We hire out training equipment to colleges and apprentice schools, and want a four-axis SCARA arm on a self-driving base.
Units change hands weekly, are run by learners and get knocked about.

1. Volume is 100 a year. It is a middle-priced product; easy repair counts for more than the lowest price.
2. The arm reaches 400 mm from its shoulder axis with 1.5 kg. Vertical stroke is 250 mm, and the tool's mounting end gets down to 320 mm above the floor or lower.
3. Ranges: shoulder ±90°, elbow ±140°, tool ±360°. Each axis alone reaches its speed: lift 1000 mm/s, shoulder and elbow 180°/s, tool 1000°/s.
4. The tool returns within 0.1 mm, relative to the base.
5. Our grippers clamp on a hollow 17 h7 shank with a 10 mm bore and a flat 7.5 mm from its axis. They plug into a 15-pole D-sub socket.
6. It drives at 0.7 m/s indoors, climbs and holds on a 1 in 12 ramp, keeps its grip where the floor is 3 mm out of flat, and makes an emergency stop within 0.25 m.
7. It sees obstacles over at least 270°.
8. It works six hours on a charge. One person changes the battery in five minutes.
9. Our docks touch its front at 47 and 62.5 mm above the floor, up to 25 mm off centre, with 24 V. Expect bumps of 400 N.
10. The base fits 460 x 520 mm. Height is at most 1050 mm, mass at most 60 kg.
11. After a stop nothing falls, and staff can free arm and wheels by hand, even with a flat battery. Where the lift closes on a fixed part, 25 mm stays free for fingers (ISO 13854).
12. No cables hang outside, except the gripper's own.
13. The maker is a small-series machine builder with metal, plastics and assembly shops, and outside suppliers for castings, mouldings, gears, coatings, motion parts and electronics.

**Design reasoning**

**What tips, what hangs and what gets hit**

Three cases size the machine. The first is the arm stretched sideways with 1.5 kg at 400 mm. I estimate 2.2 kg for the inner link and 1.8 kg for the outer one. The second is the load on the lift: links, payload and 4 kg of carriage and shoulder make 9.5 kg, or about 95 N, which must not fall. The third is abuse: 400 N at the dock and emergency stops at 0.7 m/s. On the ramp a 50 kg machine pulls with 490/12 = 41 N.

**Lifting the whole arm, not the tool**

A SCARA usually has its vertical stroke at the wrist. With 250 mm of stroke, that puts a long spindle and two motors at 400 mm reach, on a base that can tip. I lift the whole arm in a column instead. The lift then carries 9.5 kg rather than the tool alone, but its motor sits low and the wrist stays light. The shoulder hangs in front of the column, and the tool's end travels from 289 to 539 mm above the floor.

**A base that stands still under a stretched arm**

Central drive wheels with castors at both ends would turn in the least space, but put six contacts on an uneven floor. I use two 125 mm hub-motor wheels near the back, 330 mm apart, and two castors in front, 140 mm apart.

A rigid castor beam lifts one castor at the first bump. A free rocking beam leaves the base standing on a triangle: level with the centre of the half-round front, its tipping edge can be as near as 73 mm to the middle. With the outer castor as a support, that edge is at least 105 mm out, however the castor is turned. So the beam rocks 3.3° each way on a 12 mm pin, but against two rubber buffers 135 mm to each side. They give 2 x 50 N/mm x 135², or 32 N m per degree, until one of them lifts off at 0.7°. The sideways arm moves the centre of mass about 30 mm (1.53 kg m / 51.5 kg), well inside that edge.

**A gap for the scanner, and posts through it**

The lidar looks out through a 26 mm gap between the lower base and the ring under the deck. Walls cannot cross this gap, so three 28 mm steel posts carry everything above. They stand behind the lidar and, with the sockets round the rear two, hide about 51° to the rear.

The column's load stays out of the sheet skin. It goes from a 10 mm foot plate through the deck into a 15 mm aluminium bed plate, down the posts and into a 4 mm steel floor. A milled keel takes the front post's load on to the rocker pin. The skin can therefore be 1.5 mm steel, and the lower shell slides off forward after four screws.

**Needed against given, axis by axis**

- Lift: accelerating at 5 m/s² takes 9.5 x (9.8 + 5) = 141 N, and spinning up the screw and rotor about 30 N more. A 0.64 N m servo on a 20 mm lead gives 2π x 0.64 x 0.9 / 0.02 = 181 N, with 540 N at its peak should my masses prove low, and 1000 mm/s at 3000 rpm. A 10 mm lead would need 6000 rpm. Speeding up and stopping take 200 of the 250 mm. Four size 15 rail blocks, 130 mm apart in height, take the arm's forward moment of about 45 N m with 173 N each.
- Shoulder: about 0.48 kg m² at 400°/s² needs 3.4 N m before its own rotor and friction; the drive is rated at 16.
- Elbow: about 0.1 kg m² at 600°/s² needs 1 N m before its own rotor and friction; the drive is rated at 5.4.
- Tool: a 0.16 N m servo through a 16 to 80 tooth belt gives 0.75 N m after losses. 1000°/s is only 833 rpm at the motor.
- Wheels: 0.8 m/s² on the ramp needs 40 + 41 N, or 2.5 N m a wheel before rolling resistance; each gives 5.

For 0.1 mm at 400 mm the shoulder may have less than one arc minute of play. A planetary gearbox with three would lose 0.35 mm. Both joints therefore use 50 to 1 strain wave reducers, whose own output bearings carry the links.

**Fingers, stops and a flat battery**

Spring brakes hold the lift and both wheels. The lift's 1.3 N m holds 2π x 1.3 / 0.02 = 408 N against 95. Shoulder and elbow have none, as gravity does not turn them on a level floor. On the ramp about 15 N m / 12 = 1.3 N m pulls at the stretched arm, and their shorted motors would only slow it. Each needs a small spring brake on its motor, where 1.3 / 50 = 0.026 N m holds the arm. It must still slip under a hand's push, and will cost some height; whether it fits the shoulder is to be checked, as the roof there has 29 mm free above it at the top of the stroke and a finger needs 25. The stop button opens two relays in series and drops the brakes. Two hold-to-release buttons, fed straight from the battery, free wheels and lift; someone must hold the arm up meanwhile. Once the battery's protection circuit has cut it off, a small reserve battery beside it feeds them.

At the bottom of the stroke 25 mm stay free between the shoulder and the foot of the column's slot. Higher up, a rubber lip closes the slot and folds away from a finger.

**Made a hundred at a time**

Moulds and castings do not pay at this volume. Skins and plates are laser cut, then rolled or bent where needed, so corners have plain radii. Links, carriage and mounts are milled from 6061, with pocket corners that suit a 12 mm cutter. Posts, hubs and motor housings are turned. The housings that need free shapes are sintered PA12, painted. The column's spine is the one piece with its own tooling, an extrusion die; rail and screw seats are then milled in one set-up, so they come out parallel.

Motors, reducers, ball screw, rails, lidar, battery, computer and controllers are bought. The drive boards are our own, three of them alike.

**Cables through turning joints**

With every drive in the plinth, the leads of two motors and their encoders would have to twist in the shoulder's hollow shaft. One bus with 48 V and CAN replaces them, with a drive board at each axis. It climbs the column in an energy chain of 28 mm radius. Through shoulder and elbow it becomes three loose 2 mm cores in a fixed tube, clipped on each side so that they twist over a long length. Between base and deck, cables rise inside the two rear posts.

**Building it and opening it again**

Base, column and links are built separately. The posts float 0.5 mm until the bed plate has placed them, and only then are they tightened. The ball nut is tightened with the carriage at the bottom, so it finds its own centre. The arm then goes on as a unit with four M8 screws. For service, the battery comes out with its door, the column's covers come off sideways, and the wheels drop out downward.

**Check against the brief**

1. Cost: not costed, and due before release. The volume suits the processes. Repair times are to be tried.
2. Reach: met, 400 mm; lowest tool end 289 mm. Stroke: 250 mm, but missed near the plinth and the router cover, where the folded arm cannot use the lowest 30 mm; see 11.
3. Ranges: met by the joints' limits. Speeds, each axis alone: met for lift and tool; shoulder and elbow need 180 x 50 / 6 = 1500 rpm, to be confirmed for their motors at 48 V. With the shoulder turned to one side, the column keeps the elbow from folding inward all the way. The controller slows moves of several axes at once, to keep the wheels' grip.
4. Repeatability: to be tested. Tyres and rocker yield under the arm, so it holds against the base only.
5. Tool: 17 mm shank, 10 mm bore, flat at 7.5 mm and 15 poles met; h7 has yet to go on the drawing. The buyer has to say whether 13 mm of free shank suit the grippers.
6. Driving: speed met, 100 W / 5 N m x 0.0625 m = 1.25 m/s; climbing torque met. The brakes give 8 N m / 0.0625 m = 128 N, so a stop takes about 0.1 m on the level and 0.15 m down the ramp, plus the brakes' delay, if the tyres grip; stopping and holding are to be tested. But braking forward takes 128 x 0.1 / 0.24 = 53 N off the rear wheels for each 100 mm of the centre of mass's height, so their grip has to be worked out; if it falls short, the castors need brakes too. On a floor 3 mm out of flat one castor may lift; grip there is to be tested. Where the arm works, the floor should be flat within about 1 mm between the castors; if the buyer's floors are not, the buffers must be softer.
7. View: met, about 309°. As the base has to back away from its docks, four ultrasonic sensors in the rear panel watch the blind rear sector, and the navigation computer is to limit reversing to 0.2 m/s. Down the ramp it then stops in about 12 mm, plus 40 mm for each 0.2 s of delay. What the sensors see close behind the battery handle is to be tested.
8. Six hours: to be tested; 720 Wh allows 120 W on average. Brakes and electronics take nearly 50 W of it; what the motors add must be worked out. Battery change: four screws, as each spare comes with its own door and handle; to be timed.
9. Dock: heights met, and the 66 mm strips allow 33 mm off centre. The lid's rim stands 1.5 mm further forward than the strips, so the dock's contacts must reach in under it. If they cannot, it must be cut back there; the buyer's answer is open. The 400 N bump is to be tested.
10. Size: met, 416 x 463 mm with the battery handle, and 926 mm high. Mass is estimated at 50 kg, to be weighed.
11. Nothing falls: met by design on the level, missed on the ramp, where the stretched arm can swing downhill. A stop also cuts the tool socket's 24 V, so I must ask whether the grippers hold without it. Hand release: met, even once the battery's protection circuit has cut it off. The reserve battery then gives 7 x 3.6 = 25 V, and its 0.8 Ah feed the brakes' 2 x 0.35 + 0.3 = 1 A for about 45 minutes. It is charged from the battery, and reported when low. Finger gap: missed. Under the shoulder, the freed arm squeezes its buffer and so takes some of the 25 mm. At the bottom the folded outer link comes within 1 mm of the plinth's top and 10 mm of the router cover's, and the tool's end would strike that cover. There the controller keeps the lift 30 mm above its bottom, and higher by a gripper's length. This leaves 31 mm between link and plinth, and 27 mm between the tool's end and the cover; but the freed arm can still be let down further by hand. So the stroke must move up 30 mm on a taller column, above the same slot foot: tool's end 319 mm, height 956 mm.
12. Cables: met, none hangs. Beside the converter's hood, leads cross open gaps of 3 and 5 mm.

Two more weak spots come from my own layout, and the first stays open. Below 720 mm the column's slots are open 19 mm on each side. A finger can reach the moving carriage there, so they need cover bands that travel with it; how these run without using up the 25 mm under the shoulder has to be worked out. And with its wheels at the back, the base sweeps a circle of about 685 mm when it turns on the spot.

I have yet to put the joint brakes, the slot bands and the raised stroke into the model below, and will not release it without all three.

design.py (build123d, millimetres) builds the pieces and their assembly, and ends with product, the parts list, where each made piece names the folder of its shop programs. Its other words: bodies: what moves as one, the first standing still; joins: how the copies of a body hold; joints: a tree, each at 0 in the pose drawn; stops: copies that meet at the end of a range; couples: gears, screws, belts and cables; rolls: how it runs on the floor; cables: drawn only; order: each copy with the way it comes from, and how far; show: about six seconds of the product at work; along: threaded on before the wire is fixed; bends: pressed aside as the other moves; yearly: how many are made in a year; spec: the ratings, loads, sizes and flows of such a product; drives: what moves each axis; tools: tool points with their payload; unit: two parts of one bought reducer or screw; tolerances: datums, sizes and fits that matter, by piece. Part 1 of 5:

FILE: design.py
"""Four-axis SCARA arm on a self-driving base. The front is -y; the origin lies on the floor under the half-round front."""

import math
from collections import namedtuple
from functools import cache

from build123d import *


# ---- Pose
SHOULDER_ANGLE, ELBOW_ANGLE = 60, -38.5
SHOULDER_RANGE, ELBOW_RANGE, TOOL_RANGE = 90, 140, 360
LIFT_UP, LIFT_DOWN = 18, 232  # at the bottom, 25 stay free for a finger under the shoulder

# ---- Base
BASE_R, BASE_BACK, BASE_CORNER, SHEET = 205, 215, 20, 1.5
WELD_GAP, RIM = 0.2, 3
EDGE_BREAK = 0.3  # on the cut edges that a hand meets: large plates are chamfered on the mill, formed sheet is brushed, small plates are tumbled
FLOOR_Z, PLATE_T, LID_Z, RING_Z, DECK_Z = 26, 4, 146, 176, 224
FLOOR_TOP, LID_TOP, DECK_TOP = FLOOR_Z + PLATE_T, LID_Z + PLATE_T, DECK_Z + PLATE_T
SONAR_D, SONAR_FACE = 16, 13.5
SONARS = [(a, z) for a in (-40, 40) for z in (74.5, 97.5)] + [(-3.4, 99.5), (3.4, 99.5)]  # angle from the front, height
REAR_SONARS = [(x, 99.5) for x in (-125, -102, 102, 125)]  # in the rear panel, for the sector that the posts hide from the lidar
VENT_W, VENT_LEAN = 3, 1.3
VENTS = [(85, 63, 106), (79, 61, 100), (73, 59, 94), (67, 58, 88)]  # angle from the front, foot, top
IR_W, IR_H, IR_X, IR_Z, IR_FACE, IR_L = 15, 8, 12, 79.5, -204, 10
STRIP_L, STRIP_H, STRIP_T, STRIP_R, STRIP_Z, STUD_X = 66, 12, 2, 2, (47, 62.5), 22
CARRIER_FACE, CARRIER_BACK, CARRIER_NOSE = -206, -194, (70, 31)
CARRIER_WALL, CARRIER_FOOT, CARRIER_GUSSET = (80, 5, 58), (72, 29, 10), (6, 56)  # for a docking bump of 400 N
CARRIER_SCREWS = [(x, -187) for x in (-28, 0, 28)]
STUD_L, TERMINALS = 20, [(STUD_X, STRIP_Z[0], 180), (-STUD_X, STRIP_Z[1], -90)]  # the stud of each strip that takes a ring terminal, and its turn
SEAM_Y, SEAM_GAP = 175, 0.5  # the shell ends here, and slides off forward for service
SHELL_LUG, LUG_X = (14, 24), BASE_R - SHEET - 7
SHELL_LUGS, PANEL_LUGS = [(s * LUG_X, y) for s in (1, -1) for y in (15, 155)], [(s * LUG_X, SEAM_Y + 2) for s in (1, -1)]
DOOR_GAP, DOOR_GAP_TOP, DOOR_W, DOOR_H = 130, 138, 164, 114  # battery door at the back
HANDLE, HANDLE_LEG, HANDLE_BAR, HANDLE_FOOT = (20, 38), 16, 10, 6  # width and reach
DOOR_Z = (FLOOR_Z + LID_Z) / 2
DOOR_SCREWS = [(x, DOOR_Z + z) for x in (-74, 74) for z in (-40, 40)]
SWITCH_AT = (135, 120)  # main switch
WHEEL_RELEASE_AT = (-90, 282)  # the button that opens the wheels' brakes, in the hood's back
WHEEL_D, WHEEL_W, WHEEL_X, WHEEL_Y, AXLE_D, AXLE_FLAT = 125, 38, 165, 134, 16, 6.5
WHEEL_BLOCK, WHEEL_BLOCK_X, WHEEL_ARCH, WHEEL_LEG_Y = (28, 88), 110, 52, 35  # stands between floor and lid
AXLE_CLAMP, CLAMP_T, CLAMP_GAP, CLAMP_SCREW_Y = (26, 40), 8, 1, 13  # it bears on the axle's flat only; without it the wheel drops out
BRAKE_D, BRAKE_L = 84, 20  # on the hub motor's inner side
HUB_SCREW, HUB_SCREW_PCD, HUB_SCREW_N = (4, 6), 85, 6  # in the hub motor's outer cover
CLAMP_TOP = WHEEL_D / 2 - AXLE_FLAT
WHEEL_LEGS = [(s * WHEEL_BLOCK_X, WHEEL_Y + y) for s in (1, -1) for y in (-WHEEL_LEG_Y, WHEEL_LEG_Y)]
CASTOR_Y = -126
CASTORS, CASTOR_D, CASTOR_W, CASTOR_H, CASTOR_TRAIL, CASTOR_PITCH = [(70, CASTOR_Y), (-70, CASTOR_Y)], 50, 28, 70, 20, 48
CASTOR_PLATE, CASTOR_PLATE_T, PILLAR_D = (204, 64), 8, 16  # it rocks, so that both drive wheels stay on an uneven floor
ROCKER_BUFFER, ROCKER_BUFFER_X, ROCKER_BUFFER_Y, ROCKER_EAR_W = (25, 40), 135, -108, 28  # 50 N/mm each, squeezed by a washer's thickness: 32 N m a degree hold the rocker level
PIVOT_Z, PIVOT_D, PIVOT_L, PIVOT_BUSH, PIVOT_PLAY = 55, 12, 60, (14, 12, 20, 1), 0.3  # bush: seat, length, flange, wall
ROCKER, ROCKER_Z, ROCKER_SCREWS, ROCKER_TAP = (36, 34), 44, [(-12, 0), (12, 0)], 21
KEEL_W, KEEL_T, KEEL_FLOOR, FORK_T, FORK_TOP = 36, 16, 10, 12, 69  # the castor plate stops on the fork's top
FORK_GAP = ROCKER[1] + 2 * PIVOT_BUSH[3] + PIVOT_PLAY
KEEL_SCREWS = [(0, CASTOR_Y + s * (FORK_GAP + FORK_T) / 2) for s in (-1, 1)]
ROCK = math.degrees(math.asin((CASTOR_H - PIVOT_Z) / math.hypot(KEEL_W / 2, FORK_TOP - PIVOT_Z)) - math.atan2(FORK_TOP - PIVOT_Z, KEEL_W / 2))
TRAY, TRAY_Y, TRAY_Z = (144, 116), -119, 86  # carries the power board
SPACERS, PILLARS = [(-45, -70), (45, -70), (0, -168)], [(-172, -72), (172, -72)]
POSTS, POST_D, POST_BORE, POST_SPIGOT, POST_WINDOW_Z = [(76, 133), (-76, 133), (0, -45)], 28, 14, 20, 112
POST_WINDOW, FRONT_POST = (40, 13), POSTS[2]
POST_PIN_R, POST_PIN_OUT, POST_KEYWAY = 9.5, 3, (5, 12)  # a dowel in a keyway turns each window to the front, and lets the post float
DECK_GROMMET, LEAD_BUSH = (15, 12), (5.5, 3.6)  # hole and bore of grommet and bush
SOCKET_D, SOCKET_Z, SOCKET_PCD = 66, 159, 54
BED, BED_Y, BED_T, BED_WINDOW = (240, 240), 52, 15, (90, 90)  # plate under the deck
BED_Z = DECK_Z - BED_T
POST_NUT_D, POST_NUT_T, POST_NUT_SINK, POST_NUT_ROOM = 32, 6, 8, 39  # room for the nut's socket wrench
RING_HANGERS, HANGER_L = [(-70, -55), (70, -55), (-108, 40), (108, 40), (0, 160)], 30
DECK_SCREWS = [(x, y) for x in (-62, 62) for y in (-15, 85)]
LIDAR_AT, LIDAR_D, LIDAR_H, LIDAR_PCD, LIDAR_LEAD, LIDAR_LEAD_HOLE = (0, -105), 72, 41, 56, (0, -105), 16
Unit = namedtuple("Unit", "at size pitch")  # a bought box: its middle, its size, and the pitch of its four screws
BATTERY = Unit((0, BASE_BACK - 110), (114, 220, 105), (100, 70))  # screwed to its door, and drawn out with it
BATTERY_PLUG, BATTERY_NOSE, BATTERY_PLAY, BATTERY_TAP = Unit((0, -17), (60, 22, 40), (46, 10)), (40, 16, 20), 0.8, 12  # the nose enters 10 before the pins
POLE_X, POLE_D, POLE_L = 10, 5, 10  # the plug's sprung pins
GUIDE_X, GUIDE, GUIDE_T, GUIDE_FLARE = BATTERY.size[0] / 2 + 0.5, (12, 115), 10, (8, 30)  # lead the battery onto its plug
GUIDE_SCREWS = [(GUIDE[0] / 2, 15), (GUIDE[0] / 2, 75)]
COMPUTER = Unit((-128, 2), (115, 105, 45), (90, 80))
RESERVE = Unit((77, 177), (32, 54, 60), (20, 40))  # opens the brakes when the battery has cut off
WHEEL_DRIVER = Unit((122, 2), (97, 115, 31), (76, 96))
CONVERTER = Unit((0, 170), (112, 58, 38), (102, 40))
ROUTER = Unit((-160, 145), (56, 56, 25), (46, 46))
ROUTER_COVER = Unit(ROUTER.at, (70, 90, 64), (52, 72))
ROUTER_PORTS, ROUTER_WAY = 16, (34, 26)  # pitch of the sockets; the way for their plugs, open to the cover's rim
LUG_T, WELL_D = 4, 8.5  # screws of covers sit in wells, and are reached from above
STOP_BOX = Unit((158, 171), (70, 70, 68), (40, 54))
STOP_LID_H, STOP_COLLAR_D, STOP_COLLAR_H, STOP_HEAD_D, STOP_HEAD_H, STOP_TRAVEL = 19, 30, 6, 52, 11, 4
HOOD_W, HOOD_Y, HOOD_H, HOOD_R, HOOD_FOOT, HOOD_NOTCH = 240, (127, 203), 73, 3, 14, (180, 62)
HOOD_SCREWS = [(x, 211) for x in (-100, 0, 100)]
PCB_T, BOARD_R, STANDOFF_L, WRIST_STANDOFF_L = 1.6, 3, 6, 10
POWER_BOARD = Unit((0, -113), (140, 100), (128, 88))
POWER_PORTS = {"battery": (-60, 6), "arm": (60, 10), "wheels": (60, -11), "charge": (-48, -40), "computer": (-38, 42), "stop": (28, 42), "switch": (-16, 26), "brakes": (49, 42), "release": (-48, 22), "reserve": (10, 33)}
DRIVE_BOARD, DRIVE_PITCH = (90, 50), (82, 42)
DRIVE_PORTS = {"in": (38, -8), "out": (38, 8), "motor": (12, -19), "brake": (22, 19), "encoder": (-28, 20), "stop": (-28, -20)}
WRIST_PORTS = {"in": (36.5, 0), "tool": (16.5, 21), "motor": (12, -19), "encoder": (-28, 20), "button": (-28, -20)}  # low plugs; the inlet lies flat, facing the elbow
INLET_FACE, INLET_AXIS, INLET_PEG = 47, 4, 42.3

# ---- Column
FOOT = Unit((0, 37), (230, 175, 10), (210, 148))
FOOT_TOP = DECK_TOP + FOOT.size[2]
PLINTH, PLINTH_Y, PLINTH_R, PLINTH_WALL, COLLAR_H = (190, 160), 42, 12, 3, 13
PLINTH_SCREWS = [(-86, 36), (86, 36), (-85, 112), (85, 112)]
PLUG_X, PLUG_Z = 66, 280  # power and Ethernet sockets at the back
LIFT_RELEASE_AT, LIFT_RELEASE_L = (75, 268), 25  # the button that opens the lift's brake, in the plinth's right side
CONTROLLER = Unit((48, -3), (80, 56, 24), (70, 46))
RESISTOR = Unit((-73, 75), (28, 50, 16), (18, 40))
LIFT_BOARD_AT = (-44, -3)
COLUMN, COLUMN_Y, COLUMN_R, COLUMN_Z, COLUMN_TOP, TOP_SLOPE = (140, 122), 47, 32, 301, 887, 8
COLUMN_FRONT, COLUMN_BACK = COLUMN_Y - COLUMN[1] / 2, COLUMN_Y + COLUMN[1] / 2
SLOT_W, SLOT_Z, SLOT_FOOT_R, SLOT_TOP_R, SLOT_TOP_Z, CHEEK_GAP = 90, 316, 12, 22, 882, 0.4
CHEEK_LINES = [(7.8, 11, 15, 8), (11.5, 16, 19, 6)]  # from the front and back, from the top, from the foot, corner
LINE_FLOOR, LINE_FLANK, LINE_DEPTH = 0.3, 0.2, 0.25  # an engraved line is a shallow V
CHEEK_HATCH = (17, 21, 3, (67, 362))  # outline on the left cheek: width, height, corner, middle
CHEEK_SIDE_SCREW, CHEEK_BACK_X, CHEEK_BACK_Z = (32, 307), 15, (307, 830, 860)
CHEEK_VENT, CHEEK_VENT_X, CHEEK_VENT_Z = (22, 3), 20, [z + 10 * k for z in (330, 700) for k in range(5)]
STRIP_W, STRIP_TOP_W, STRIP_Y, SLOT_COVER_T = 52, 88, -10.3, 2  # the cover widens only at the top plate, 29 above the back of the shoulder's roof at its highest
SLOT_LIP_Z, SLOT_LIP_T, SLOT_LIP_RAMP = 720, 1, 30  # from there up a rubber lip closes the slots, and folds away from a finger
CAP_FOOT, CAP_TOP, CAP_H, CAP_WALL = (130, 113, 28), (94, 80, 20), 34, 2.5
SPINE_W, SPINE_FRONT, SPINE_BACK, SPINE_TOP, CHANNEL_W, SPINE_WALL, SPINE_FLANGE = 104, 33, 97, 824, 62, 4, 11
SEAT_W, SEAT_DEPTH, SEAT_STOCK = 61.1, 6, 1  # seat of bearing block and motor plate, milled with the rails' seats
RAIL_X, RAIL_Y, RAIL_Z, RAIL_L, RAIL_W, RAIL_H, RAIL_PITCH, RAIL_HOLES = 40, 35, 552, 480, 15, 15, 60, 8  # profile rail, size 15
BLOCK, BLOCK_H, BLOCK_PITCH, BLOCK_Z = (34, 61.4), 28, 26, 65
SPINE_SCREWS = [(x, y) for x in (-41.5, 41.5) for y in (40.5, 91.5)]
RAIL_SCREWS = [(x, RAIL_Z + (k - (RAIL_HOLES - 1) / 2) * RAIL_PITCH) for x in (-RAIL_X, RAIL_X) for k in range(RAIL_HOLES)]
SCREW_Y, SCREW_D, SCREW_LEAD, JOURNAL_D, JOURNAL_L, SCREW_END_D, SCREW_END_L = 62, 16, 20, 12, 30, 10, 15  # ball screw
NUT_D, NUT_L, NUT_FLANGE, NUT_PCD, NUT_Z = 32, 38, (53, 38, 10), 42, 726
NUT_FLOAT, KEY_HOLE = 0.4, 9  # the nut finds its place on the screw: its flange is up, and a long key tightens it at the bottom of the stroke
NUT_BRACKET, NUT_BRACKET_SCREWS = (42, 28, 50), [(x, z) for x in (-12, 12) for z in (6.5, 19.5)]
NUT_SEAT_Z = NUT_Z + NUT_BRACKET[2]
MOTOR_Z, MOTOR_PLATE_T, SUPPORT_Z, SUPPORT_T, MOUNT, MOUNT_X = 382, 12, 439, 20, (61, 60), 18
SUPPORT_SCREWS = [(x, z) for x in (-24, 24) for z in (5, 15)]
GUARD, GUARD_SCREWS = (54, 56), [(x, MOTOR_PLATE_T / 2) for x in (-17, 17)]
PROUD = 0.2  # bearings stand this far out of their bores, for the retainer to clamp
SCREW_Z = SUPPORT_Z + SUPPORT_T + PROUD
COUPLING_Z, COUPLING_D, COUPLING_L, COUPLING_SCREWS = 398, 30, 30, ((6, 6), (23, 4.5))  # set screws: height, radius of the flat
TOP_PLATE_T, BUFFER_Y, BUFFER_D, BUFFER_L, BUFFER_PAD, BUFFER_STUD = 12, 21, 20, 30, 5, 10  # a buffer takes 8 J in 13; metal meets after 17
CARRIAGE_Y, CARRIAGE_Z, CARRIAGE_W, CARRIAGE_T, CARRIAGE_ENDS = RAIL_Y - BLOCK_H, 660, 116, 10, (-86, 94)
TOP_WINDOW_AT, CARRIAGE_WINDOW_Y = (-34, 15), -36
CHAIN_FIXED, CHAIN_MOVING = (75, 530), (19, 770)  # y and z of the energy chain's ends
CHAIN_END, CHAIN_WAY, CHAIN_REACH, CHAIN_TAB, CHAIN_PITCH, BUS_D = (12, 10, 16), 7, 17, 2, 8, 5.5
CHAIN_L, CHAIN_EAR_W, CHAIN_TAB_END = 380, 14, 4  # its length, the carriage's ear, and the bracket's end beyond its screws
CHAIN_GAP, CHAIN_NOTCH, CHAIN_RELIEF = 2, 3.5, (11, 20)  # its room to the spine and to the top plate, and the cap's window round its loop
CHAIN_SIDE = SPINE_W / 2 + CHAIN_GAP
CHAIN_X, CHAIN_R = CHAIN_SIDE + CHAIN_END[0] / 2, (CHAIN_FIXED[0] - CHAIN_MOVING[0]) / 2
Servo = namedtuple("Servo", "frame length flange pilot pcd shaft shaft_l flat")
LIFT_SERVO = Servo(60, 122, 8, 50, 70, 14, 30, 6)  # 60 mm frame
TOOL_SERVO = Servo(40, 78, 5, 30, 46, 6, 25, 2.5)  # 40 mm frame
RETAINER_D, RETAINER_BORE, RETAINER_T, RETAINER_PCD = 46, 25, 3, 38

# ---- Arm. Each link has its own frame: x along it from its joint.
SHOULDER_Y, LINK_L = -98, 200
COVER_WALL, COVER_GAP, UNDER_T, BEAM_WALL, BEAM_ROOF, PILOT_H = 2.3, 0.2, 3, 4, 7, 2
GROOVES, GROOVE_W, GROOVE_DEPTH, ROOF_EDGE = (6.5, 11, 15.5), 1.2, 0.6, 2
Roof = namedtuple("Roof", "x z front back")  # ridge, and the fall to each side in degrees
Link = namedtuple("Link", "root_r tip_r foot top roof step back lean flare side_x side_z pocket_end lead under taper")  # taper: how much longer than round the tower's foot is
INNER = Link(45, 40, 583, 616, Roof(180, 730, 10, 3.5), 4, 94.5, 9, 15, (56, 177), 592, 157, (150, 12), (0, 140), 0)
OUTER = Link(35, 33, 534, 582, Roof(180, 709, 10, 2), 9, 97, 7.7, 16, (48, 123), 575, 172, (121, 18), (0, 128), 28)
ELBOW_BRACKET_X, WRIST_BOARD_X = 136, 72
FLARE_H, TOWER_H = 32, 122
SEAM_X = 75  # hairline between sleeve and cover
SHOULDER_R, SHOULDER_BACK, SHOULDER_Z, SHOULDER_ROOF = 47, -83, 617, Roof(-40, 781, 8, 5)
SHELF_T, BRACKET_TOP, BRACKET_STEP_X, EAR_Y, EAR_W, EAR_SCREW_Z = 17, 670, -52, 36, 14, (632, 661)
COVER_BOSSES, WEB_SCREWS = [(-40, -38.5), (-40, 38.5)], [(-68, -30), (-68, 30), (-60, 0)]
COVER_SCREW_SINK, WEB_SCREW_SINK, COVER_WINDOW_Z = 5, 6, 700
BASE_PLATE_Z, BASE_PLATE_T, WEB_Z, WEB_OUTLINE = 573, 8, 600, [(SHOULDER_BACK, SHOULDER_R), (-73, SHOULDER_R), (-51, 18)]
STOP_R, STOP_SLOT_W, STOP_SLOT_DEPTH, STOP_OVER = 35, 14, 6.5, 0.5  # the shoulder's stop is a pin in a groove, with a rubber pad in each end
STOP_PIN, STOP_PIN_Z, STOP_BOSS_R, STOP_PAD_T, STOP_PAD_ARC = (10, 30), 575.5, 9, 6, 22  # a pad takes 2.6 J in 11 degrees
STOP_PAD_FACE = SHOULDER_RANGE + STOP_OVER + math.degrees(math.asin(STOP_PIN[0] / 2 / STOP_R))
ELBOW_STOP_X, ELBOW_STOP_D, ELBOW_STOP_L, PLUG_AT_X, PLUG_HOLE = 126.5, 25, 7, 81, 10
FLAT_PLUG, FLAT_PLUG_HOLE = (11, 1), 8  # under the elbow
BOARD_BRACKET, BOARD_BRACKET_X, BOARD_BRACKET_SCREWS = (52, 98, 21, 3), -76, [(14, -12), (14, 12)]  # width, height, foot, thickness
Joint = namedtuple("Joint", "seat flange_d flange_pcd flange_n body_d body_l out_z out_d out_pcd out_n shaft_d bore in_d in_pcd in_l stator_d stack gap_d rotor_bore winding")
SHOULDER_DRIVE = Joint(631, 84, 74, 12, 64, 28.5, 20, 54, 40, 12, 24, 19, 32, 25.5, 35.5, 60, 10, 43, 33, 4.5)  # size 17, motor 60 x 10
ELBOW_DRIVE = Joint(596, 74, 64, 8, 54, 26, 19, 45, 34, 8, 18, 14, 27, 20.5, 32.5, 50, 8, 35, 26, 4)  # size 14, motor 50 x 8
FLANGE_T, GEAR_RATIO, HOUSING_FOOT, AIR_GAP, BOND = 7, 50, 6, 0.6, 0.05
STACK_UP, HUB_L, RING_D, RING_T, HOUSING_UP, CAP_T, CAP_SPIGOT, READER_R = 6, 24, 46, 2, 33, 4, 2, 20  # heights above the reducer's input end
CELL_BOX, CELL_TAP = Unit((19, 0), (17, 30, 21), (0, 12)), 5  # the encoder's backup battery, on each motor's cap
CLIP_BORE, CLIP_WALL, CLIP_W, CLIP_REACH, CORE_D = 4.4, 0.8, 7, 8, 2  # a clip holds the bus's three loose cores on each side of a joint
CAP_CLIP, INNER_CLIP, OUTER_CLIP, CLIP_STANDOFF_L = (0, 14), (100, -20), (20, -21), 25  # the clips' screws
TOOL_Z, TOOL_D, TOOL_BORE, TOOL_FLAT, TOOL_LIP, TOOL_NUT_Z = 521, 17, 10, 7.5, 4, 611
TOOL_BEARING, SUPPORT_BEARING, TOP_BEARING = (17, 30, 7), (12, 28, 8), (10, 26, 8)  # 6903, 7001, 6000
BELT_Z, BELT_W, BELT_CENTRES, PULLEY_TEETH, BELT_PITCH, BELT_PLD = 593.5, 15, 54.1, (80, 16), 2, 0.254  # six teeth of the small pulley are in mesh
PULLEY_SCREW_Z = 606.5
TOOL_MOTOR_X = LINK_L - BELT_CENTRES
MOTOR_BRACKET, MOTOR_BRACKET_GAP, MOTOR_BRACKET_ROOF = (42, 58, 37), 40, 5
MOTOR_BRACKET_SCREWS = [(x, y) for x in (-14, 6) for y in (-24.5, 24.5)]
PULLEY_FACE, PULLEY_FLANGE, PULLEY_HUBS, TOOL_NUT = 16, 1, (32, 13), (28, 5)
PULLEY_Z = BELT_Z - PULLEY_FACE / 2 - PULLEY_FLANGE
DSUB_X, DSUB_Z, DSUB, DSUB_PITCH, DSUB_SINK = 195, 624, (12.5, 39.2), 33.3, 4  # D-sub, shell size A
DSUB_BODY, DSUB_CUT, DSUB_BOSS_T = (10.7, 27.5), (11.4, 28.8), 6  # rear shell and cut-out to IEC 60807-3
LOCK_D, LOCK_PITCH, LOCK_FLATS, LOCK_HEAD, LOCK_STUD, LOCK_NUT_T = 2.85, 0.635, 4.75, 5, 10, 1.6  # 4-40 UNC screwlocks for the plug
BUTTON_THREAD, SOCKET_THREAD = 12, 16

UP, DOWN, FRONT, BACK, LEFT, RIGHT = (0, 0, 1), (0, 0, -1), (0, -1, 0), (0, 1, 0), (-1, 0, 0), (1, 0, 0)
LOW, HIGH = (Align.CENTER, Align.CENTER, Align.MIN), (Align.CENTER, Align.CENTER, Align.MAX)
CLEAR = {2.5: 2.9, 3: 3.4, 4: 4.5, 5: 5.5, 6: 6.6, 8: 9, 10: 11}


# ---- Places and common features
def seat(at, way=UP):
    """A place on a face; its z points out of the face."""
    return Location(Plane(at, x_dir=BACK if abs(way[0]) > 0.99 else Vector(RIGHT) - Vector(way) * Vector(way).X, z_dir=way))


def on(points, z, way=UP):
    return [seat((x, y, z), way) for x, y in points]


def facing(points, y, way):
    return [seat((x, y, z), way) for x, z in points]


def circle_of(pcd, count, start=0, at=(0, 0)):
    return [(at[0] + pcd / 2 * math.cos(math.radians(start + 360 * k / count)), at[1] + pcd / 2 * math.sin(math.radians(start + 360 * k / count))) for k in range(count)]


def corners(pitch, at=(0, 0)):
    return [(at[0] + i * pitch[0] / 2, at[1] + j * pitch[1] / 2) for i in (-1, 1) for j in (-1, 1)]


def feet(unit):
    return corners(unit.pitch, unit.at)


def bore(places, d, depth):
    with Locations(*places):
        Cylinder(d / 2, depth, align=HIGH, mode=Mode.SUBTRACT)


def lead_in(places, d, size=0.5):
    with Locations(*places):
        Cone(d / 2, d / 2 + size, size, align=HIGH, mode=Mode.SUBTRACT)


def countersunk(places, size, depth):
    bore(places, CLEAR[size], depth)
    lead_in(places, CLEAR[size], (2.24 * size - CLEAR[size]) / 2)


def boss(places, d, height):
    with Locations(*places):
        Cylinder(d / 2, height, align=LOW)


def wells(points, d, height):
    """Hollow posts under a cover's roof, each with a screw at its foot."""
    boss(on(points, 0), d, height - 2)
    bore(on(points, height), WELL_D, height - LUG_T)
    bore(on(points, LUG_T), CLEAR[4], LUG_T)


def block(x, y, z, mode=Mode.ADD):
    """A box between the pairs x, y and z."""
    with Locations((sum(x) / 2, sum(y) / 2, sum(z) / 2)):
        Box(abs(x[1] - x[0]), abs(y[1] - y[0]), abs(z[1] - z[0]), mode=mode)


def rounded(width, length, radius, at=(0, 0), plane=Plane.XY):
    with BuildSketch(plane) as outline:
        with Locations(at):
            RectangleRounded(width, length, radius)
    return outline.sketch


def cut_edges(part, thick=SHEET):
    """The square edges where a sheet's cuts meet its two faces; the short ones across its thickness are left out."""
    found = []
    for edge in part.edges().filter_by(lambda e: e.length > 3 * thick or e.geom_type != GeomType.LINE):
        one, other = [face.normal_at(edge @ 0.5) for face in part.faces() if edge in face.edges()]
        found += [edge] if one.get_angle(other) > 60 else []
    return found


def chamfered(profile):
    """The corners (r, z) of a turned outline; a third number is that corner's chamfer."""
    points = []
    for before, corner, after in zip(profile[-1:] + profile, profile, profile[1:] + profile[:1]):
        for other in (before, after) if len(corner) > 2 else (None,):
            share = corner[2] / math.dist(corner[:2], other[:2]) if other else 0
            points.append(tuple(c + (o - c) * share for c, o in zip(corner[:2], other or corner)))
    return points


def half_section(profile):
    with BuildSketch(Plane.XZ) as outline:
        with BuildLine():
            Polyline(*chamfered(profile), close=True)
        make_face()
    return outline.sketch


def turned(profile):
    with BuildPart() as piece:
        revolve(half_section(profile), Axis.Z)
    return piece.part


def sleeve(inside, outside, low, high):
    return turned([(inside / 2, low), (outside / 2, low), (outside / 2, high), (inside / 2, high)])


# ---- Base
def base_plan(grow=0, z=0):
    """The D-shaped outline of the base."""
    r, back = BASE_R + grow, BASE_BACK + grow
    with BuildSketch(Plane.XY.offset(z)) as plan:
        with BuildLine():
            ThreePointArc((-r, 0), (0, -r), (r, 0))
            FilletPolyline((r, 0), (r, back), (-r, back), (-r, 0), radius=BASE_CORNER + grow)
        make_face()
    return plan.sketch


def on_shell(angle, z):
    """A place on the round front, by its angle from the middle."""
    out = (math.sin(math.radians(angle)), -math.cos(math.radians(angle)), 0)
    return Location(Plane((BASE_R * out[0], BASE_R * out[1], z), x_dir=(-out[1], out[0], 0), z_dir=out))


SHELL_WINDOWS = [(0, sum(STRIP_Z) / 2, CARRIER_NOSE[0] + 0.8, CARRIER_NOSE[1] + 0.8, 4)] + [(x, IR_Z, IR_W + 0.8, IR_H + 0.8, 0.8) for x in (-IR_X, IR_X)]
VENT_LEAN_MM = BASE_R * math.radians(VENT_LEAN)
CLINCH_HOLE, SHELL_H = 5.4, LID_Z - SEAM_GAP - FLOOR_Z


def make_lower_shell():
    with BuildPart() as shell:
        extrude(base_plan(), SHELL_H)
        extrude(base_plan(-SHEET), SHELL_H, mode=Mode.SUBTRACT)
        split(bisect_by=Plane.XZ.offset(SEAM_GAP - SEAM_Y), keep=Keep.TOP)
        for x, z, width, height, corner in SHELL_WINDOWS:
            extrude(rounded(width, height, corner, (x, z - FLOOR_Z), Plane.XZ.offset(BASE_R - 10)), 12, mode=Mode.SUBTRACT)
        for side in (-1, 1):
            for angle, foot, top in VENTS:
                with BuildSketch(Plane(on_shell(side * angle, (foot + top) / 2 - FLOOR_Z))):
                    SlotCenterPoint((0, 0), (-side * VENT_LEAN_MM / 2, (top - foot) / 2), VENT_W)
                extrude(amount=3, both=True, mode=Mode.SUBTRACT)
        chamfer(cut_edges(shell.part), EDGE_BREAK)
        bore([on_shell(a, z - FLOOR_Z) * Pos(0, 0, 1) for a, z in SONARS], SONAR_D, 5)
    return shell.part


def make_rear_panel():
    with BuildPart() as panel:
        extrude(base_plan(), LID_Z - FLOOR_Z)
        extrude(base_plan(-SHEET), LID_Z - FLOOR_Z, mode=Mode.SUBTRACT)
        split(bisect_by=Plane.XZ.offset(-SEAM_Y), keep=Keep.BOTTOM)
        block((-DOOR_GAP / 2, DOOR_GAP / 2), (BASE_BACK - 5, BASE_BACK + 5), (0, DOOR_GAP_TOP - FLOOR_Z), Mode.SUBTRACT)
        chamfer(cut_edges(panel.part), EDGE_BREAK)
        bore(facing([(x, z - FLOOR_Z) for x, z in DOOR_SCREWS], BASE_BACK, BACK), CLINCH_HOLE, SHEET)
        bore(facing([(SWITCH_AT[0], SWITCH_AT[1] - FLOOR_Z)], BASE_BACK, BACK), BUTTON_THREAD + 0.3, SHEET)
        bore(facing([(x, z - FLOOR_Z) for x, z in REAR_SONARS], BASE_BACK, BACK), SONAR_D, SHEET)
    return panel.part


def make_shell_lug():  # the rear panel's two carry the lid's corners, and back the shell's ends
    with BuildPart() as lug:
        extrude(rounded(*SHELL_LUG, 1), PLATE_T)
        bore(on([(0, 0)], PLATE_T), 4, PLATE_T)
    return lug.part


GUIDE_HOLES = [(s * (GUIDE_X + x), y) for s in (1, -1) for x, y in GUIDE_SCREWS]


def make_floor_plate():
    inside, outside = WHEEL_BLOCK_X - WHEEL_BLOCK[0] / 2 - 1, WHEEL_BLOCK_X + WHEEL_BLOCK[0] / 2
    with BuildPart() as plate:
        extrude(base_plan(-SHEET - WELD_GAP), PLATE_T)
        for side in (-1, 1):  # ways of wheel, brake and axle clamp
            extrude(rounded(WHEEL_W + 8, WHEEL_D + 3, 5, (side * WHEEL_X, WHEEL_Y)), PLATE_T, mode=Mode.SUBTRACT)
            for start, length in ((outside, BRAKE_D + 4), (inside, AXLE_CLAMP[1] + 4)):
                extrude(rounded(WHEEL_X - start, length, 2, (side * (WHEEL_X + start) / 2, WHEEL_Y)), PLATE_T, mode=Mode.SUBTRACT)
        bore(on(CASTORS, PLATE_T), 2 * CASTOR_D, PLATE_T)
        chamfer(cut_edges(plate.part, PLATE_T), EDGE_BREAK)
        bore(on(POSTS, PLATE_T), CLEAR[10], PLATE_T)
        for x, y in POSTS[:2]:
            extrude(rounded(*POST_KEYWAY, 2, (x, y + POST_KEYWAY[1] / 2)), PLATE_T, mode=Mode.SUBTRACT)
        bore(on(SPACERS + PILLARS + WHEEL_LEGS + KEEL_SCREWS, PLATE_T), CLEAR[6], PLATE_T)
        bore(on(feet(COMPUTER) + feet(WHEEL_DRIVER) + feet(BATTERY_PLUG) + feet(RESERVE) + CARRIER_SCREWS + GUIDE_HOLES + SHELL_LUGS, PLATE_T), CLEAR[4], PLATE_T)
    return plate.part


def make_battery_guide():  # the left one is turned over
    width, length = GUIDE
    with BuildPart() as guide:
        with BuildSketch() as outline:
            Polygon((0, 0), (width, 0), (width, length), (GUIDE_FLARE[0], length), (0, length - GUIDE_FLARE[1]), align=None)
            fillet(outline.vertices(), 1.5)
        extrude(amount=GUIDE_T)
        bore(on(GUIDE_SCREWS, GUIDE_T), 4, GUIDE_T)
    return guide.part


BATTERY_SCREWS = corners(BATTERY.pitch, (0, FLOOR_TOP + BATTERY.size[2] / 2))


def make_battery_door():  # y is down
    with BuildPart() as door:
        extrude(rounded(DOOR_W, DOOR_H, 5), SHEET)
        bore(on([(x, DOOR_Z - z) for x, z in BATTERY_SCREWS], SHEET), CLEAR[6], SHEET)
        bore(on([(x, z - DOOR_Z) for x, z in DOOR_SCREWS], SHEET), CLEAR[4], SHEET)
    return door.part


LIDAR_SCREWS = circle_of(LIDAR_PCD, 3, 90, LIDAR_AT)


def make_lid():
    with BuildPart() as lid:
        extrude(base_plan(RIM), PLATE_T)
        bore(on(POSTS, PLATE_T), POST_D + 1.5, PLATE_T)
        bore(on([LIDAR_LEAD], PLATE_T), LIDAR_LEAD_HOLE, PLATE_T)
        chamfer(cut_edges(lid.part, PLATE_T), EDGE_BREAK)
        bore(on(LIDAR_SCREWS, PLATE_T), CLEAR[3], PLATE_T)
        countersunk(on(WHEEL_LEGS + PILLARS + PANEL_LUGS, PLATE_T), 4, PLATE_T)
    return lid.part


CASTOR_SCREWS = [p for at in CASTORS for p in corners((CASTOR_PITCH, CASTOR_PITCH), at)]
ROCKER_BUFFERS = [(s * ROCKER_BUFFER_X, ROCKER_BUFFER_Y) for s in (1, -1)]


def make_castor_plate():
    with BuildPart() as plate:
        extrude(rounded(*CASTOR_PLATE, 6, (0, CASTOR_Y)), CASTOR_PLATE_T)
        extrude(rounded(2 * ROCKER_BUFFER_X + ROCKER_EAR_W, ROCKER_EAR_W, 6, (0, ROCKER_BUFFER_Y)), CASTOR_PLATE_T)
        bore(on(CASTOR_SCREWS + ROCKER_BUFFERS, CASTOR_PLATE_T), 6, CASTOR_PLATE_T)
        countersunk(on([(x, CASTOR_Y + y) for x, y in ROCKER_SCREWS], CASTOR_PLATE_T), 6, CASTOR_PLATE_T)
    return plate.part


def make_rocker_block():  # the pivot is its y axis
    top = CASTOR_H - PIVOT_Z
    with BuildPart() as rocker:
        extrude(rounded(ROCKER[0], CASTOR_H - ROCKER_Z, 2, (0, (top + ROCKER_Z - PIVOT_Z) / 2), Plane.XZ), ROCKER[1] / 2, both=True)
        ends = facing([(0, 0)], -ROCKER[1] / 2, FRONT) + facing([(0, 0)], ROCKER[1] / 2, BACK)
        bore(ends[:1], PIVOT_BUSH[0], ROCKER[1])
        lead_in(ends, PIVOT_BUSH[0], 1)
        bore(on(ROCKER_SCREWS, top), 6, ROCKER_TAP)
    return rocker.part


PIVOT_SEAT, FORK_END = PIVOT_D - 0.02, FORK_GAP / 2 + FORK_T


def make_keel():  # carries the front post's load forward to the rocker's pin
    tail, height = FRONT_POST[1] + POST_D / 2 + 1 - CASTOR_Y, FORK_TOP - FLOOR_TOP
    with BuildPart() as keel:
        block((-KEEL_W / 2, KEEL_W / 2), (-FORK_END, tail), (0, KEEL_T))
        block((-KEEL_W / 2, KEEL_W / 2), (-FORK_END, FORK_END), (0, height))
        block((-KEEL_W, KEEL_W), (-FORK_GAP / 2, FORK_GAP / 2), (KEEL_FLOOR, height), Mode.SUBTRACT)
        pin = facing([(0, PIVOT_Z - FLOOR_TOP)], -FORK_END, FRONT)
        bore(pin, PIVOT_SEAT, 2 * FORK_END)
        lead_in(pin, PIVOT_SEAT)
        bore(on([(0, FRONT_POST[1] - CASTOR_Y)], KEEL_T), CLEAR[10], KEEL_T)
        bore(on([(x, y - CASTOR_Y) for x, y in KEEL_SCREWS], 0, DOWN), 6, TAP_M6)
    return keel.part


def make_board_tray():
    with BuildPart() as tray:
        extrude(rounded(*TRAY, 6, (0, TRAY_Y)), PLATE_T)
        bore(on(SPACERS, PLATE_T), CLEAR[6], PLATE_T)
        bore(on(feet(POWER_BOARD), PLATE_T), 3, PLATE_T)
    return tray.part


SPACER_L, PILLAR_L, TAP_M6, TAP_M5, TAP_M4 = TRAY_Z - FLOOR_TOP, LID_Z - FLOOR_TOP, 16, 15, 10
SPACER_PROFILE = [(0, 0), (PILLAR_D / 2, 0, 0.5), (PILLAR_D / 2, SPACER_L, 0.5), (0, SPACER_L)]
PILLAR_PROFILE = [(0, 0), (PILLAR_D / 2, 0, 0.5), (PILLAR_D / 2, PILLAR_L, 0.5), (0, PILLAR_L)]
POST_L, POST_NECK, POST_TAP, POST_THREAD_L = DECK_Z - 1 - FLOOR_TOP, BED_Z - FLOOR_TOP, 22, 7
POST_BORE_L = POST_L - (POST_WINDOW_Z - FLOOR_TOP) + POST_BORE
POST_PROFILE, FRONT_POST_PROFILE = [[(0, foot), (POST_D / 2, foot, 0.5), (POST_D / 2, POST_NECK, 1), (POST_SPIGOT / 2, POST_NECK), (POST_SPIGOT / 2, POST_L, 0.8), (0, POST_L)] for foot in (0, KEEL_T)]
POST_RELIEF = (POST_SPIGOT - 1.6, POST_L - POST_THREAD_L - 3, POST_L - POST_THREAD_L - 1)  # diameter, from, to
SOCKET_L = BED_Z - SOCKET_Z
SOCKET_PROFILE = [(POST_D / 2 + 0.05, 0, 1), (SOCKET_D / 2, 0, 0.5), (SOCKET_D / 2, SOCKET_L, 0.5), (POST_D / 2 + 0.05, SOCKET_L, 0.5)]


def make_tray_spacer():
    with BuildPart() as spacer:
        revolve(half_section(SPACER_PROFILE), Axis.Z)
        bore([seat((0, 0, 0), DOWN), seat((0, 0, SPACER_L))], 6, TAP_M6)
    return spacer.part


def make_lid_pillar():
    with BuildPart() as pillar:
        revolve(half_section(PILLAR_PROFILE), Axis.Z)
        bore([seat((0, 0, 0), DOWN)], 6, TAP_M6)
        bore([seat((0, 0, PILLAR_L))], 4, TAP_M4)
    return pillar.part


def make_front_post():  # stands on the keel
    with BuildPart() as post:
        revolve(half_section(FRONT_POST_PROFILE), Axis.Z)
        add(sleeve(POST_RELIEF[0], POST_SPIGOT, *POST_RELIEF[1:]), mode=Mode.SUBTRACT)
        bore([seat((0, 0, KEEL_T), DOWN)], 10, POST_TAP)
        bore([seat((0, 0, POST_L))], POST_BORE, POST_BORE_L)
    return post.part


def make_deck_post():  # hollow for the cables, which enter by a window under the lid
    with BuildPart() as post:
        revolve(half_section(POST_PROFILE), Axis.Z)
        add(sleeve(POST_RELIEF[0], POST_SPIGOT, *POST_RELIEF[1:]), mode=Mode.SUBTRACT)
        bore([seat((0, 0, 0), DOWN)], 10, POST_TAP)
        bore([seat((0, POST_PIN_R, 0), DOWN)], DOWEL_SEAT, 11)
        bore([seat((0, 0, POST_L))], POST_BORE, POST_BORE_L)
        with BuildSketch(Plane.XZ):
            with Locations((0, POST_WINDOW_Z - FLOOR_TOP + POST_BORE / 2)):
                SlotOverall(*POST_WINDOW, rotation=90)
        extrude(amount=POST_D, mode=Mode.SUBTRACT)
    return post.part


def make_post_socket():
    with BuildPart() as socket:
        revolve(half_section(SOCKET_PROFILE), Axis.Z)
        bore(on(circle_of(SOCKET_PCD, 4), SOCKET_L), 6, TAP_M6)
    return socket.part


CLAMP_SCREWS, ARCH_H = [(0, -CLAMP_SCREW_Y), (0, CLAMP_SCREW_Y)], CLAMP_TOP + CLAMP_GAP - FLOOR_TOP
BLOCK_WINDOW, BLOCK_WINDOW_Z = (WHEEL_ARCH, 52), 78


def make_wheel_block():
    thick, length = WHEEL_BLOCK
    legs = [(0, -WHEEL_LEG_Y), (0, WHEEL_LEG_Y)]
    with BuildPart() as stand:
        with BuildSketch(Plane.YZ):
            Rectangle(length, PILLAR_L, align=(Align.CENTER, Align.MIN))
            RectangleRounded(WHEEL_ARCH, 2 * ARCH_H, 6.5, mode=Mode.SUBTRACT)
            SlotCenterPoint((0, 0), (0, WHEEL_D / 2 - FLOOR_TOP), AXLE_D, mode=Mode.SUBTRACT)
            with Locations((0, BLOCK_WINDOW_Z)):
                RectangleRounded(*BLOCK_WINDOW, 10, mode=Mode.SUBTRACT)
        extrude(amount=thick / 2, both=True)
        bore(on(legs, 0, DOWN), 6, TAP_M6)
        bore(on(legs, PILLAR_L), 4, TAP_M4)
        bore(on(CLAMP_SCREWS, ARCH_H, DOWN), 5, TAP_M5)
    return stand.part


def make_axle_clamp():
    with BuildPart() as clamp:
        extrude(rounded(*AXLE_CLAMP, 3), CLAMP_T)
        bore(on(CLAMP_SCREWS, CLAMP_T), CLEAR[5], CLAMP_T)
    return clamp.part


def make_contact_carrier():
    (wall_w, wall_t, wall_h), (foot_w, foot_l, foot_h), (gusset_t, gusset_h) = CARRIER_WALL, CARRIER_FOOT, CARRIER_GUSSET
    middle, front, heel = sum(STRIP_Z) / 2 - FLOOR_TOP, CARRIER_BACK - wall_t, CARRIER_BACK + foot_l
    with BuildPart() as carrier:
        with BuildSketch(Plane.YZ) as angle:
            Polygon((front, 0), (heel, 0), (heel, foot_h), (CARRIER_BACK, foot_h), (CARRIER_BACK, wall_h), (front, wall_h), align=None)
            fillet(angle.vertices().sort_by_distance((CARRIER_BACK, foot_h))[0], 3)
        extrude(amount=foot_w / 2, both=True)
        block((-wall_w / 2, wall_w / 2), (front, CARRIER_BACK), (0, wall_h))
        for side in (-1, 1):
            with BuildSketch(Plane.YZ.offset(side * (foot_w - gusset_t) / 2)):
                Polygon((CARRIER_BACK, foot_h), (heel, foot_h), (CARRIER_BACK, gusset_h), align=None)
            extrude(amount=gusset_t / 2, both=True)
        with BuildSketch():  # room for the tray's spacer
            SlotCenterPoint((0, heel), SPACERS[2], PILLAR_D + 2)
        extrude(amount=foot_h, mode=Mode.SUBTRACT)
        extrude(rounded(*CARRIER_NOSE, 3.6, (0, middle), Plane.XZ.offset(198)), -CARRIER_FACE - 198)
        for z in STRIP_Z:
            extrude(rounded(STRIP_L + 0.6, STRIP_H + 0.6, STRIP_R + 0.3, (0, z - FLOOR_TOP), Plane.XZ.offset(-CARRIER_FACE)), 0.5 - STRIP_T, mode=Mode.SUBTRACT)
        bore(facing([(x, z - FLOOR_TOP) for x in (-STUD_X, STUD_X) for z in STRIP_Z], CARRIER_BACK, BACK), CLEAR[3], 15)
        for x in (-IR_X, IR_X):
            extrude(rounded(IR_W + 0.2, IR_H + 0.2, 0.6, (x, IR_Z - FLOOR_TOP), Plane.XZ.offset(190)), 12, mode=Mode.SUBTRACT)
        bore(on(CARRIER_SCREWS, 0, DOWN), 5, 8)
    return carrier.part


def make_charging_strip():
    with BuildPart() as strip:
        extrude(rounded(STRIP_L, STRIP_H, STRIP_R), STRIP_T)
        bore(on([(-STUD_X, 0), (STUD_X, 0)], STRIP_T), 3, STRIP_T)
    return strip.part


def make_ring_wall():
    with BuildPart() as ring:
        extrude(base_plan(), DECK_Z - RING_Z)
        extrude(base_plan(-SHEET), DECK_Z - RING_Z, mode=Mode.SUBTRACT)
        block((-WELD_GAP, WELD_GAP), (BASE_BACK - 5, BASE_BACK + 5), (0, DECK_Z), Mode.SUBTRACT)  # welded seam
        chamfer(cut_edges(ring.part), EDGE_BREAK)
    return ring.part


def make_ring_floor():
    with BuildPart() as plate:
        extrude(base_plan(-SHEET - WELD_GAP), SHEET)
        bore(on(POSTS[:2], SHEET), SOCKET_D + 2, SHEET)
        bore(on(POSTS[2:], SHEET), POST_D + 3, SHEET)
        bore(on([LIDAR_AT], SHEET), LIDAR_D + 4, SHEET)
        bore(on(RING_HANGERS, SHEET), CLEAR[4], SHEET)
    return plate.part


SOCKET_SCREWS = [p for at in POSTS[:2] for p in circle_of(SOCKET_PCD, 4, 0, at)]


def make_bed_plate():
    with BuildPart() as plate:
        extrude(rounded(*BED, 12, (0, BED_Y)), BED_T)
        extrude(rounded(*BED_WINDOW, 15, (0, FOOT.at[1])), BED_T, mode=Mode.SUBTRACT)
        bore(on(POSTS, BED_T), POST_SPIGOT + 0.5, BED_T)
        bore(on(POSTS, BED_T), POST_NUT_ROOM, POST_NUT_SINK)
        countersunk(on(SOCKET_SCREWS, BED_T), 6, BED_T)
        bore(on(feet(FOOT), BED_T), 8, BED_T)
        bore(on(RING_HANGERS + DECK_SCREWS, BED_T), 4, BED_T)
    return plate.part


def make_deck():
    with BuildPart() as deck:
        extrude(base_plan(RIM), PLATE_T)
        chamfer(cut_edges(deck.part, PLATE_T), EDGE_BREAK)
        bore(on(POSTS[:2], PLATE_T), DECK_GROMMET[0], PLATE_T)
        bore(on(feet(FOOT), PLATE_T), CLEAR[8], PLATE_T)
        countersunk(on(DECK_SCREWS, PLATE_T), 4, PLATE_T)
        bore(on(feet(STOP_BOX), PLATE_T), CLEAR[4], PLATE_T)
        bore(on(feet(ROUTER) + feet(ROUTER_COVER) + HOOD_SCREWS, PLATE_T), 4, PLATE_T)
        bore(on(feet(CONVERTER), PLATE_T), 3, PLATE_T)
    return deck.part


AT_WHEEL_RELEASE = facing([WHEEL_RELEASE_AT], HOOD_Y[1], BACK)[0]


def make_converter_hood():
    front, back = HOOD_Y[0] + SHEET / 2, HOOD_Y[1] - SHEET / 2
    with BuildPart() as hood:
        with BuildSketch(Plane.YZ):
            with BuildLine():
                FilletPolyline((front, 0), (front, HOOD_H - SHEET / 2), (back, HOOD_H - SHEET / 2), (back, SHEET / 2), (HOOD_Y[1] + HOOD_FOOT, SHEET / 2), radius=HOOD_R + SHEET / 2)
            trace(line_width=SHEET)
        extrude(amount=HOOD_W / 2, both=True)
        extrude(rounded(HOOD_NOTCH[0], 2 * HOOD_NOTCH[1], 5, plane=Plane.XZ.offset(-front)), SHEET, both=True, mode=Mode.SUBTRACT)
        chamfer(cut_edges(hood.part), EDGE_BREAK)
        bore(on(HOOD_SCREWS, SHEET), CLEAR[4], SHEET)
        bore(lowered([AT_WHEEL_RELEASE], DECK_TOP), BUTTON_THREAD + 0.3, SHEET)
    return hood.part

def make_router_cover():
    width, length, height = ROUTER_COVER.size
    with BuildPart() as cover:
        extrude(rounded(width, length, 5), height)
        fillet(cover.edges().group_by(Axis.Z)[-1], 4)
        extrude(rounded(width + 9, length + 10, 6), 2.5)
        extrude(rounded(width - 5, length - 5, 2.5), height - 3, mode=Mode.SUBTRACT)
        wells(corners(ROUTER_COVER.pitch), 14, height)
        extrude(rounded(ROUTER_WAY[0], 2 * ROUTER_WAY[1], 4, plane=Plane.YZ.offset(width / 2 - 3)), 10, mode=Mode.SUBTRACT)
    return cover.part


# ---- Column
def column_plan(inset=0, z=0):
    return rounded(COLUMN[0] - 2 * inset, COLUMN[1] - 2 * inset, COLUMN_R - inset, (0, COLUMN_Y), Plane.XY.offset(z))


def top_plane(z):
    """The column's top falls toward the front."""
    return Plane((0, COLUMN_Y, z), x_dir=RIGHT, z_dir=(0, -math.sin(math.radians(TOP_SLOPE)), math.cos(math.radians(TOP_SLOPE))))


def top_at(y):
    return COLUMN_TOP + (y - COLUMN_Y) * math.tan(math.radians(TOP_SLOPE))


def make_foot_plate():
    thick = FOOT.size[2]
    with BuildPart() as plate:
        extrude(rounded(*FOOT.size[:2], 5, FOOT.at), thick)
        countersunk(on(feet(FOOT), thick), 8, thick)
        countersunk(on(SPINE_SCREWS, 0, DOWN), 6, thick)
        bore(on(PLINTH_SCREWS + feet(CONTROLLER) + feet(RESISTOR), thick), 4, thick)
        bore(on(corners(DRIVE_PITCH, LIFT_BOARD_AT), thick), 3, thick)
    return plate.part


LINING = SHEET + 0.1  # what carries the cheeks lies this far inside the column's outline
PLUGS = [(-PLUG_X, PLUG_Z), (PLUG_X, PLUG_Z)]
AT_LIFT_RELEASE = seat((PLINTH[0] / 2, *LIFT_RELEASE_AT), RIGHT)


def cheek_seats(heights, inset=0):
    """The cheeks' screws at these heights, on faces that lie so far inside the column's outline."""
    y, z = CHEEK_SIDE_SCREW
    sides = [seat((s * (COLUMN[0] / 2 - inset), y, z), (s, 0, 0)) for s in (1, -1) if z in heights]
    return sides + facing([(s * CHEEK_BACK_X, h) for h in heights for s in (1, -1)], COLUMN_BACK - inset, BACK)


def lowered(places, z):
    return [Pos(0, 0, -z) * place for place in places]


def make_plinth():
    height = COLUMN_Z - FOOT_TOP
    with BuildPart() as plinth:
        extrude(rounded(*PLINTH, PLINTH_R, (0, PLINTH_Y)), height)
        fillet(plinth.edges().group_by(Axis.Z)[-1], 1)
        extrude(rounded(PLINTH[0] - 2 * PLINTH_WALL, PLINTH[1] - 2 * PLINTH_WALL, PLINTH_R - PLINTH_WALL, (0, PLINTH_Y)), height - PLINTH_WALL, mode=Mode.SUBTRACT)
        extrude(column_plan(LINING, height), COLLAR_H)  # collar for the cheeks
        extrude(rounded(SPINE_W + 2, 103, 3, (0, SPINE_BACK + 1 - 103 / 2), Plane.XY.offset(height - PLINTH_WALL)), PLINTH_WALL + COLLAR_H, mode=Mode.SUBTRACT)
        block((-STRIP_W / 2 - 0.5, STRIP_W / 2 + 0.5), (COLUMN_FRONT, STRIP_Y + 0.2), (height, height + COLLAR_H), Mode.SUBTRACT)
        extrude(rounded(24, 12, 5, (SPINE_W / 2, CHAIN_FIXED[0]), Plane.XY.offset(height - PLINTH_WALL)), PLINTH_WALL + COLLAR_H, mode=Mode.SUBTRACT)  # way of the bus
        wells(PLINTH_SCREWS, 13, height)  # with the column's covers off, the plinth slides up the spine and bares the boards
        bore(lowered(cheek_seats(CHEEK_BACK_Z[:1], LINING), FOOT_TOP), 4, 6)
        bore(lowered(facing(PLUGS, PLINTH_Y + PLINTH[1] / 2, BACK) + [AT_LIFT_RELEASE], FOOT_TOP), SOCKET_THREAD + 0.5, PLINTH_WALL)
    return plinth.part


def cheek_line(margins, grow):
    """The outline of the panel line on a cheek's side."""
    end, top, foot, corner = margins
    front, back = COLUMN_FRONT + end - grow, COLUMN_BACK - end + grow
    with BuildSketch(Plane.YZ) as outline:
        Polygon((front, foot - grow), (back, foot - grow), *[(y, top_at(y) - top + grow - COLUMN_Z) for y in (back, front)], align=None)
        fillet(outline.vertices(), corner + grow)
    return outline.sketch


def make_right_cheek():
    height = COLUMN_TOP - COLUMN_Z
    with BuildPart() as cheek:
        extrude(column_plan(), height + 20)
        extrude(column_plan(SHEET), height + 20, mode=Mode.SUBTRACT)
        split(bisect_by=Plane.YZ.offset(CHEEK_GAP / 2), keep=Keep.TOP)
        split(bisect_by=top_plane(height), keep=Keep.BOTTOM)
        edge, foot, top = SLOT_W / 2, SLOT_Z - COLUMN_Z, SLOT_TOP_Z - COLUMN_Z
        with BuildSketch(Plane.XZ.offset(-COLUMN_Y)):
            with BuildLine():
                Polyline((edge + SLOT_TOP_R, top), (edge + SLOT_TOP_R, height + 20), (0, height + 20), (0, foot), (edge - SLOT_FOOT_R, foot))
                RadiusArc((edge - SLOT_FOOT_R, foot), (edge, foot + SLOT_FOOT_R), -SLOT_FOOT_R)
                Line((edge, foot + SLOT_FOOT_R), (edge, top - SLOT_TOP_R))
                RadiusArc((edge, top - SLOT_TOP_R), (edge + SLOT_TOP_R, top), SLOT_TOP_R)
            make_face()
        extrude(amount=COLUMN[1], dir=FRONT, mode=Mode.SUBTRACT)
        with BuildSketch(Plane.XZ.offset(-COLUMN_BACK)):
            with Locations(*[(CHEEK_VENT_X, z - COLUMN_Z) for z in CHEEK_VENT_Z]):
                SlotOverall(*CHEEK_VENT)
        extrude(amount=SHEET, mode=Mode.SUBTRACT)
        fillet(cut_edges(cheek.part), EDGE_BREAK)
        over_skin = extrude(column_plan(-LINE_DEPTH), height + 20, mode=Mode.PRIVATE)
        for margins in CHEEK_LINES:
            line = cheek_line(margins, LINE_FLOOR / 2) - cheek_line(margins, -LINE_FLOOR / 2)
            thicken(line.face().project_to_shape(over_skin, RIGHT).faces(), 2 * LINE_DEPTH, normal_override=LEFT, mode=Mode.SUBTRACT)
            chamfer(cheek.edges(Select.NEW), LINE_FLANK)
        bore(lowered(cheek_seats(CHEEK_BACK_Z), COLUMN_Z), CLEAR[3], SHEET)
    return cheek.part


def hatch_line(grow):
    width, height, corner, (y, z) = CHEEK_HATCH
    return rounded(width + 2 * grow, height + 2 * grow, corner + grow, (y, z - COLUMN_Z), Plane.YZ.offset(-COLUMN[0] / 2))


def make_left_cheek():
    with BuildPart() as cheek:
        add(make_right_cheek())
        mirror(about=Plane.YZ, mode=Mode.REPLACE)
        with BuildPart(mode=Mode.SUBTRACT):
            extrude(hatch_line(LINE_FLOOR / 2), LINE_DEPTH, both=True)
            extrude(hatch_line(-LINE_FLOOR / 2), LINE_DEPTH, both=True, mode=Mode.SUBTRACT)
        chamfer(cheek.edges(Select.NEW), LINE_FLANK)
    return cheek.part


CAP_Z = SPINE_TOP + TOP_PLATE_T
STRIP_SCREWS = [(-CHEEK_BACK_X, CHEEK_BACK_Z[1]), (CHEEK_BACK_X, CHEEK_BACK_Z[1])]


def make_slot_cover():
    narrow, wide, step, top = STRIP_W / 2, STRIP_TOP_W / 2, SPINE_TOP - COLUMN_Z, CAP_Z - COLUMN_Z
    with BuildPart() as cover:
        with BuildSketch() as outline:
            Polygon((-narrow, 1), (narrow, 1), (narrow, step), (wide, step), (wide, top), (-wide, top), (-wide, step), (-narrow, step), align=None)
            fillet(outline.vertices().filter_by(lambda v: v.Y < top - 1), 4)
        extrude(amount=SLOT_COVER_T)
        chamfer(cut_edges(cover.part, SLOT_COVER_T), EDGE_BREAK)
        bore(on([(x, z - COLUMN_Z) for x, z in STRIP_SCREWS], SLOT_COVER_T), CLEAR[3], SLOT_COVER_T)
    return cover.part


def make_slot_lip():  # bonded to the slot cover's back
    narrow, wide, top = STRIP_W / 2, STRIP_TOP_W / 2, SPINE_TOP - 0.5 - SLOT_LIP_Z
    with BuildPart() as lip:
        with BuildSketch() as outline:
            Polygon((-narrow, 0), (narrow, 0), (wide, SLOT_LIP_RAMP), (wide, top), (-wide, top), (-wide, SLOT_LIP_RAMP), align=None)
            fillet(outline.vertices(), 2)
        extrude(amount=SLOT_LIP_T)
    return lip.part


def make_column_cap():
    rim = COLUMN_TOP - CAP_Z + 1.5
    with BuildPart() as cap:
        extrude(column_plan(LINING), rim + 20)
        split(bisect_by=top_plane(rim), keep=Keep.BOTTOM)
        loft([rounded(*CAP_FOOT, plane=top_plane(rim - 0.5)), rounded(*CAP_TOP, plane=top_plane(rim + CAP_H - 1.5))])
        fillet(cap.faces().filter_by(GeomType.PLANE).sort_by(Axis.Z)[-1].edges(), 3)
        with BuildPart(mode=Mode.SUBTRACT):
            extrude(column_plan(LINING + CAP_WALL), rim + 20)
            split(bisect_by=top_plane(rim - CAP_WALL), keep=Keep.BOTTOM)
            loft([rounded(w - 6, l - 6, r - 3, plane=top_plane(z)) for (w, l, r), z in ((CAP_FOOT, rim - CAP_WALL - 0.5), (CAP_TOP, rim + CAP_H - 1.5 - CAP_WALL))])
        with BuildSketch(top_plane(rim + CAP_H / 2)):  # groove across the brow
            with Locations((0, -COLUMN[1] / 2)):
                Rectangle(COLUMN[0], 52)
            RectangleRounded(*[(a + b) / 2 - 3 for a, b in zip(CAP_FOOT[:2], CAP_TOP[:2])], (CAP_FOOT[2] + CAP_TOP[2]) / 2 - 1.5, mode=Mode.SUBTRACT)
        extrude(amount=-1.5, mode=Mode.SUBTRACT)
        block((CHAIN_SIDE, COLUMN[0]), (CHAIN_MOVING[0] - CHAIN_RELIEF[0], CHAIN_FIXED[0] + CHAIN_RELIEF[0]), (0, CHAIN_RELIEF[1]), Mode.SUBTRACT)  # behind the right cheek
        screws = lowered(cheek_seats(CHEEK_BACK_Z[2:], LINING), CAP_Z)
        boss([place * Pos(0, 0, -8) for place in screws], 9, 7)
        bore(screws, 4, 6)
    return cap.part
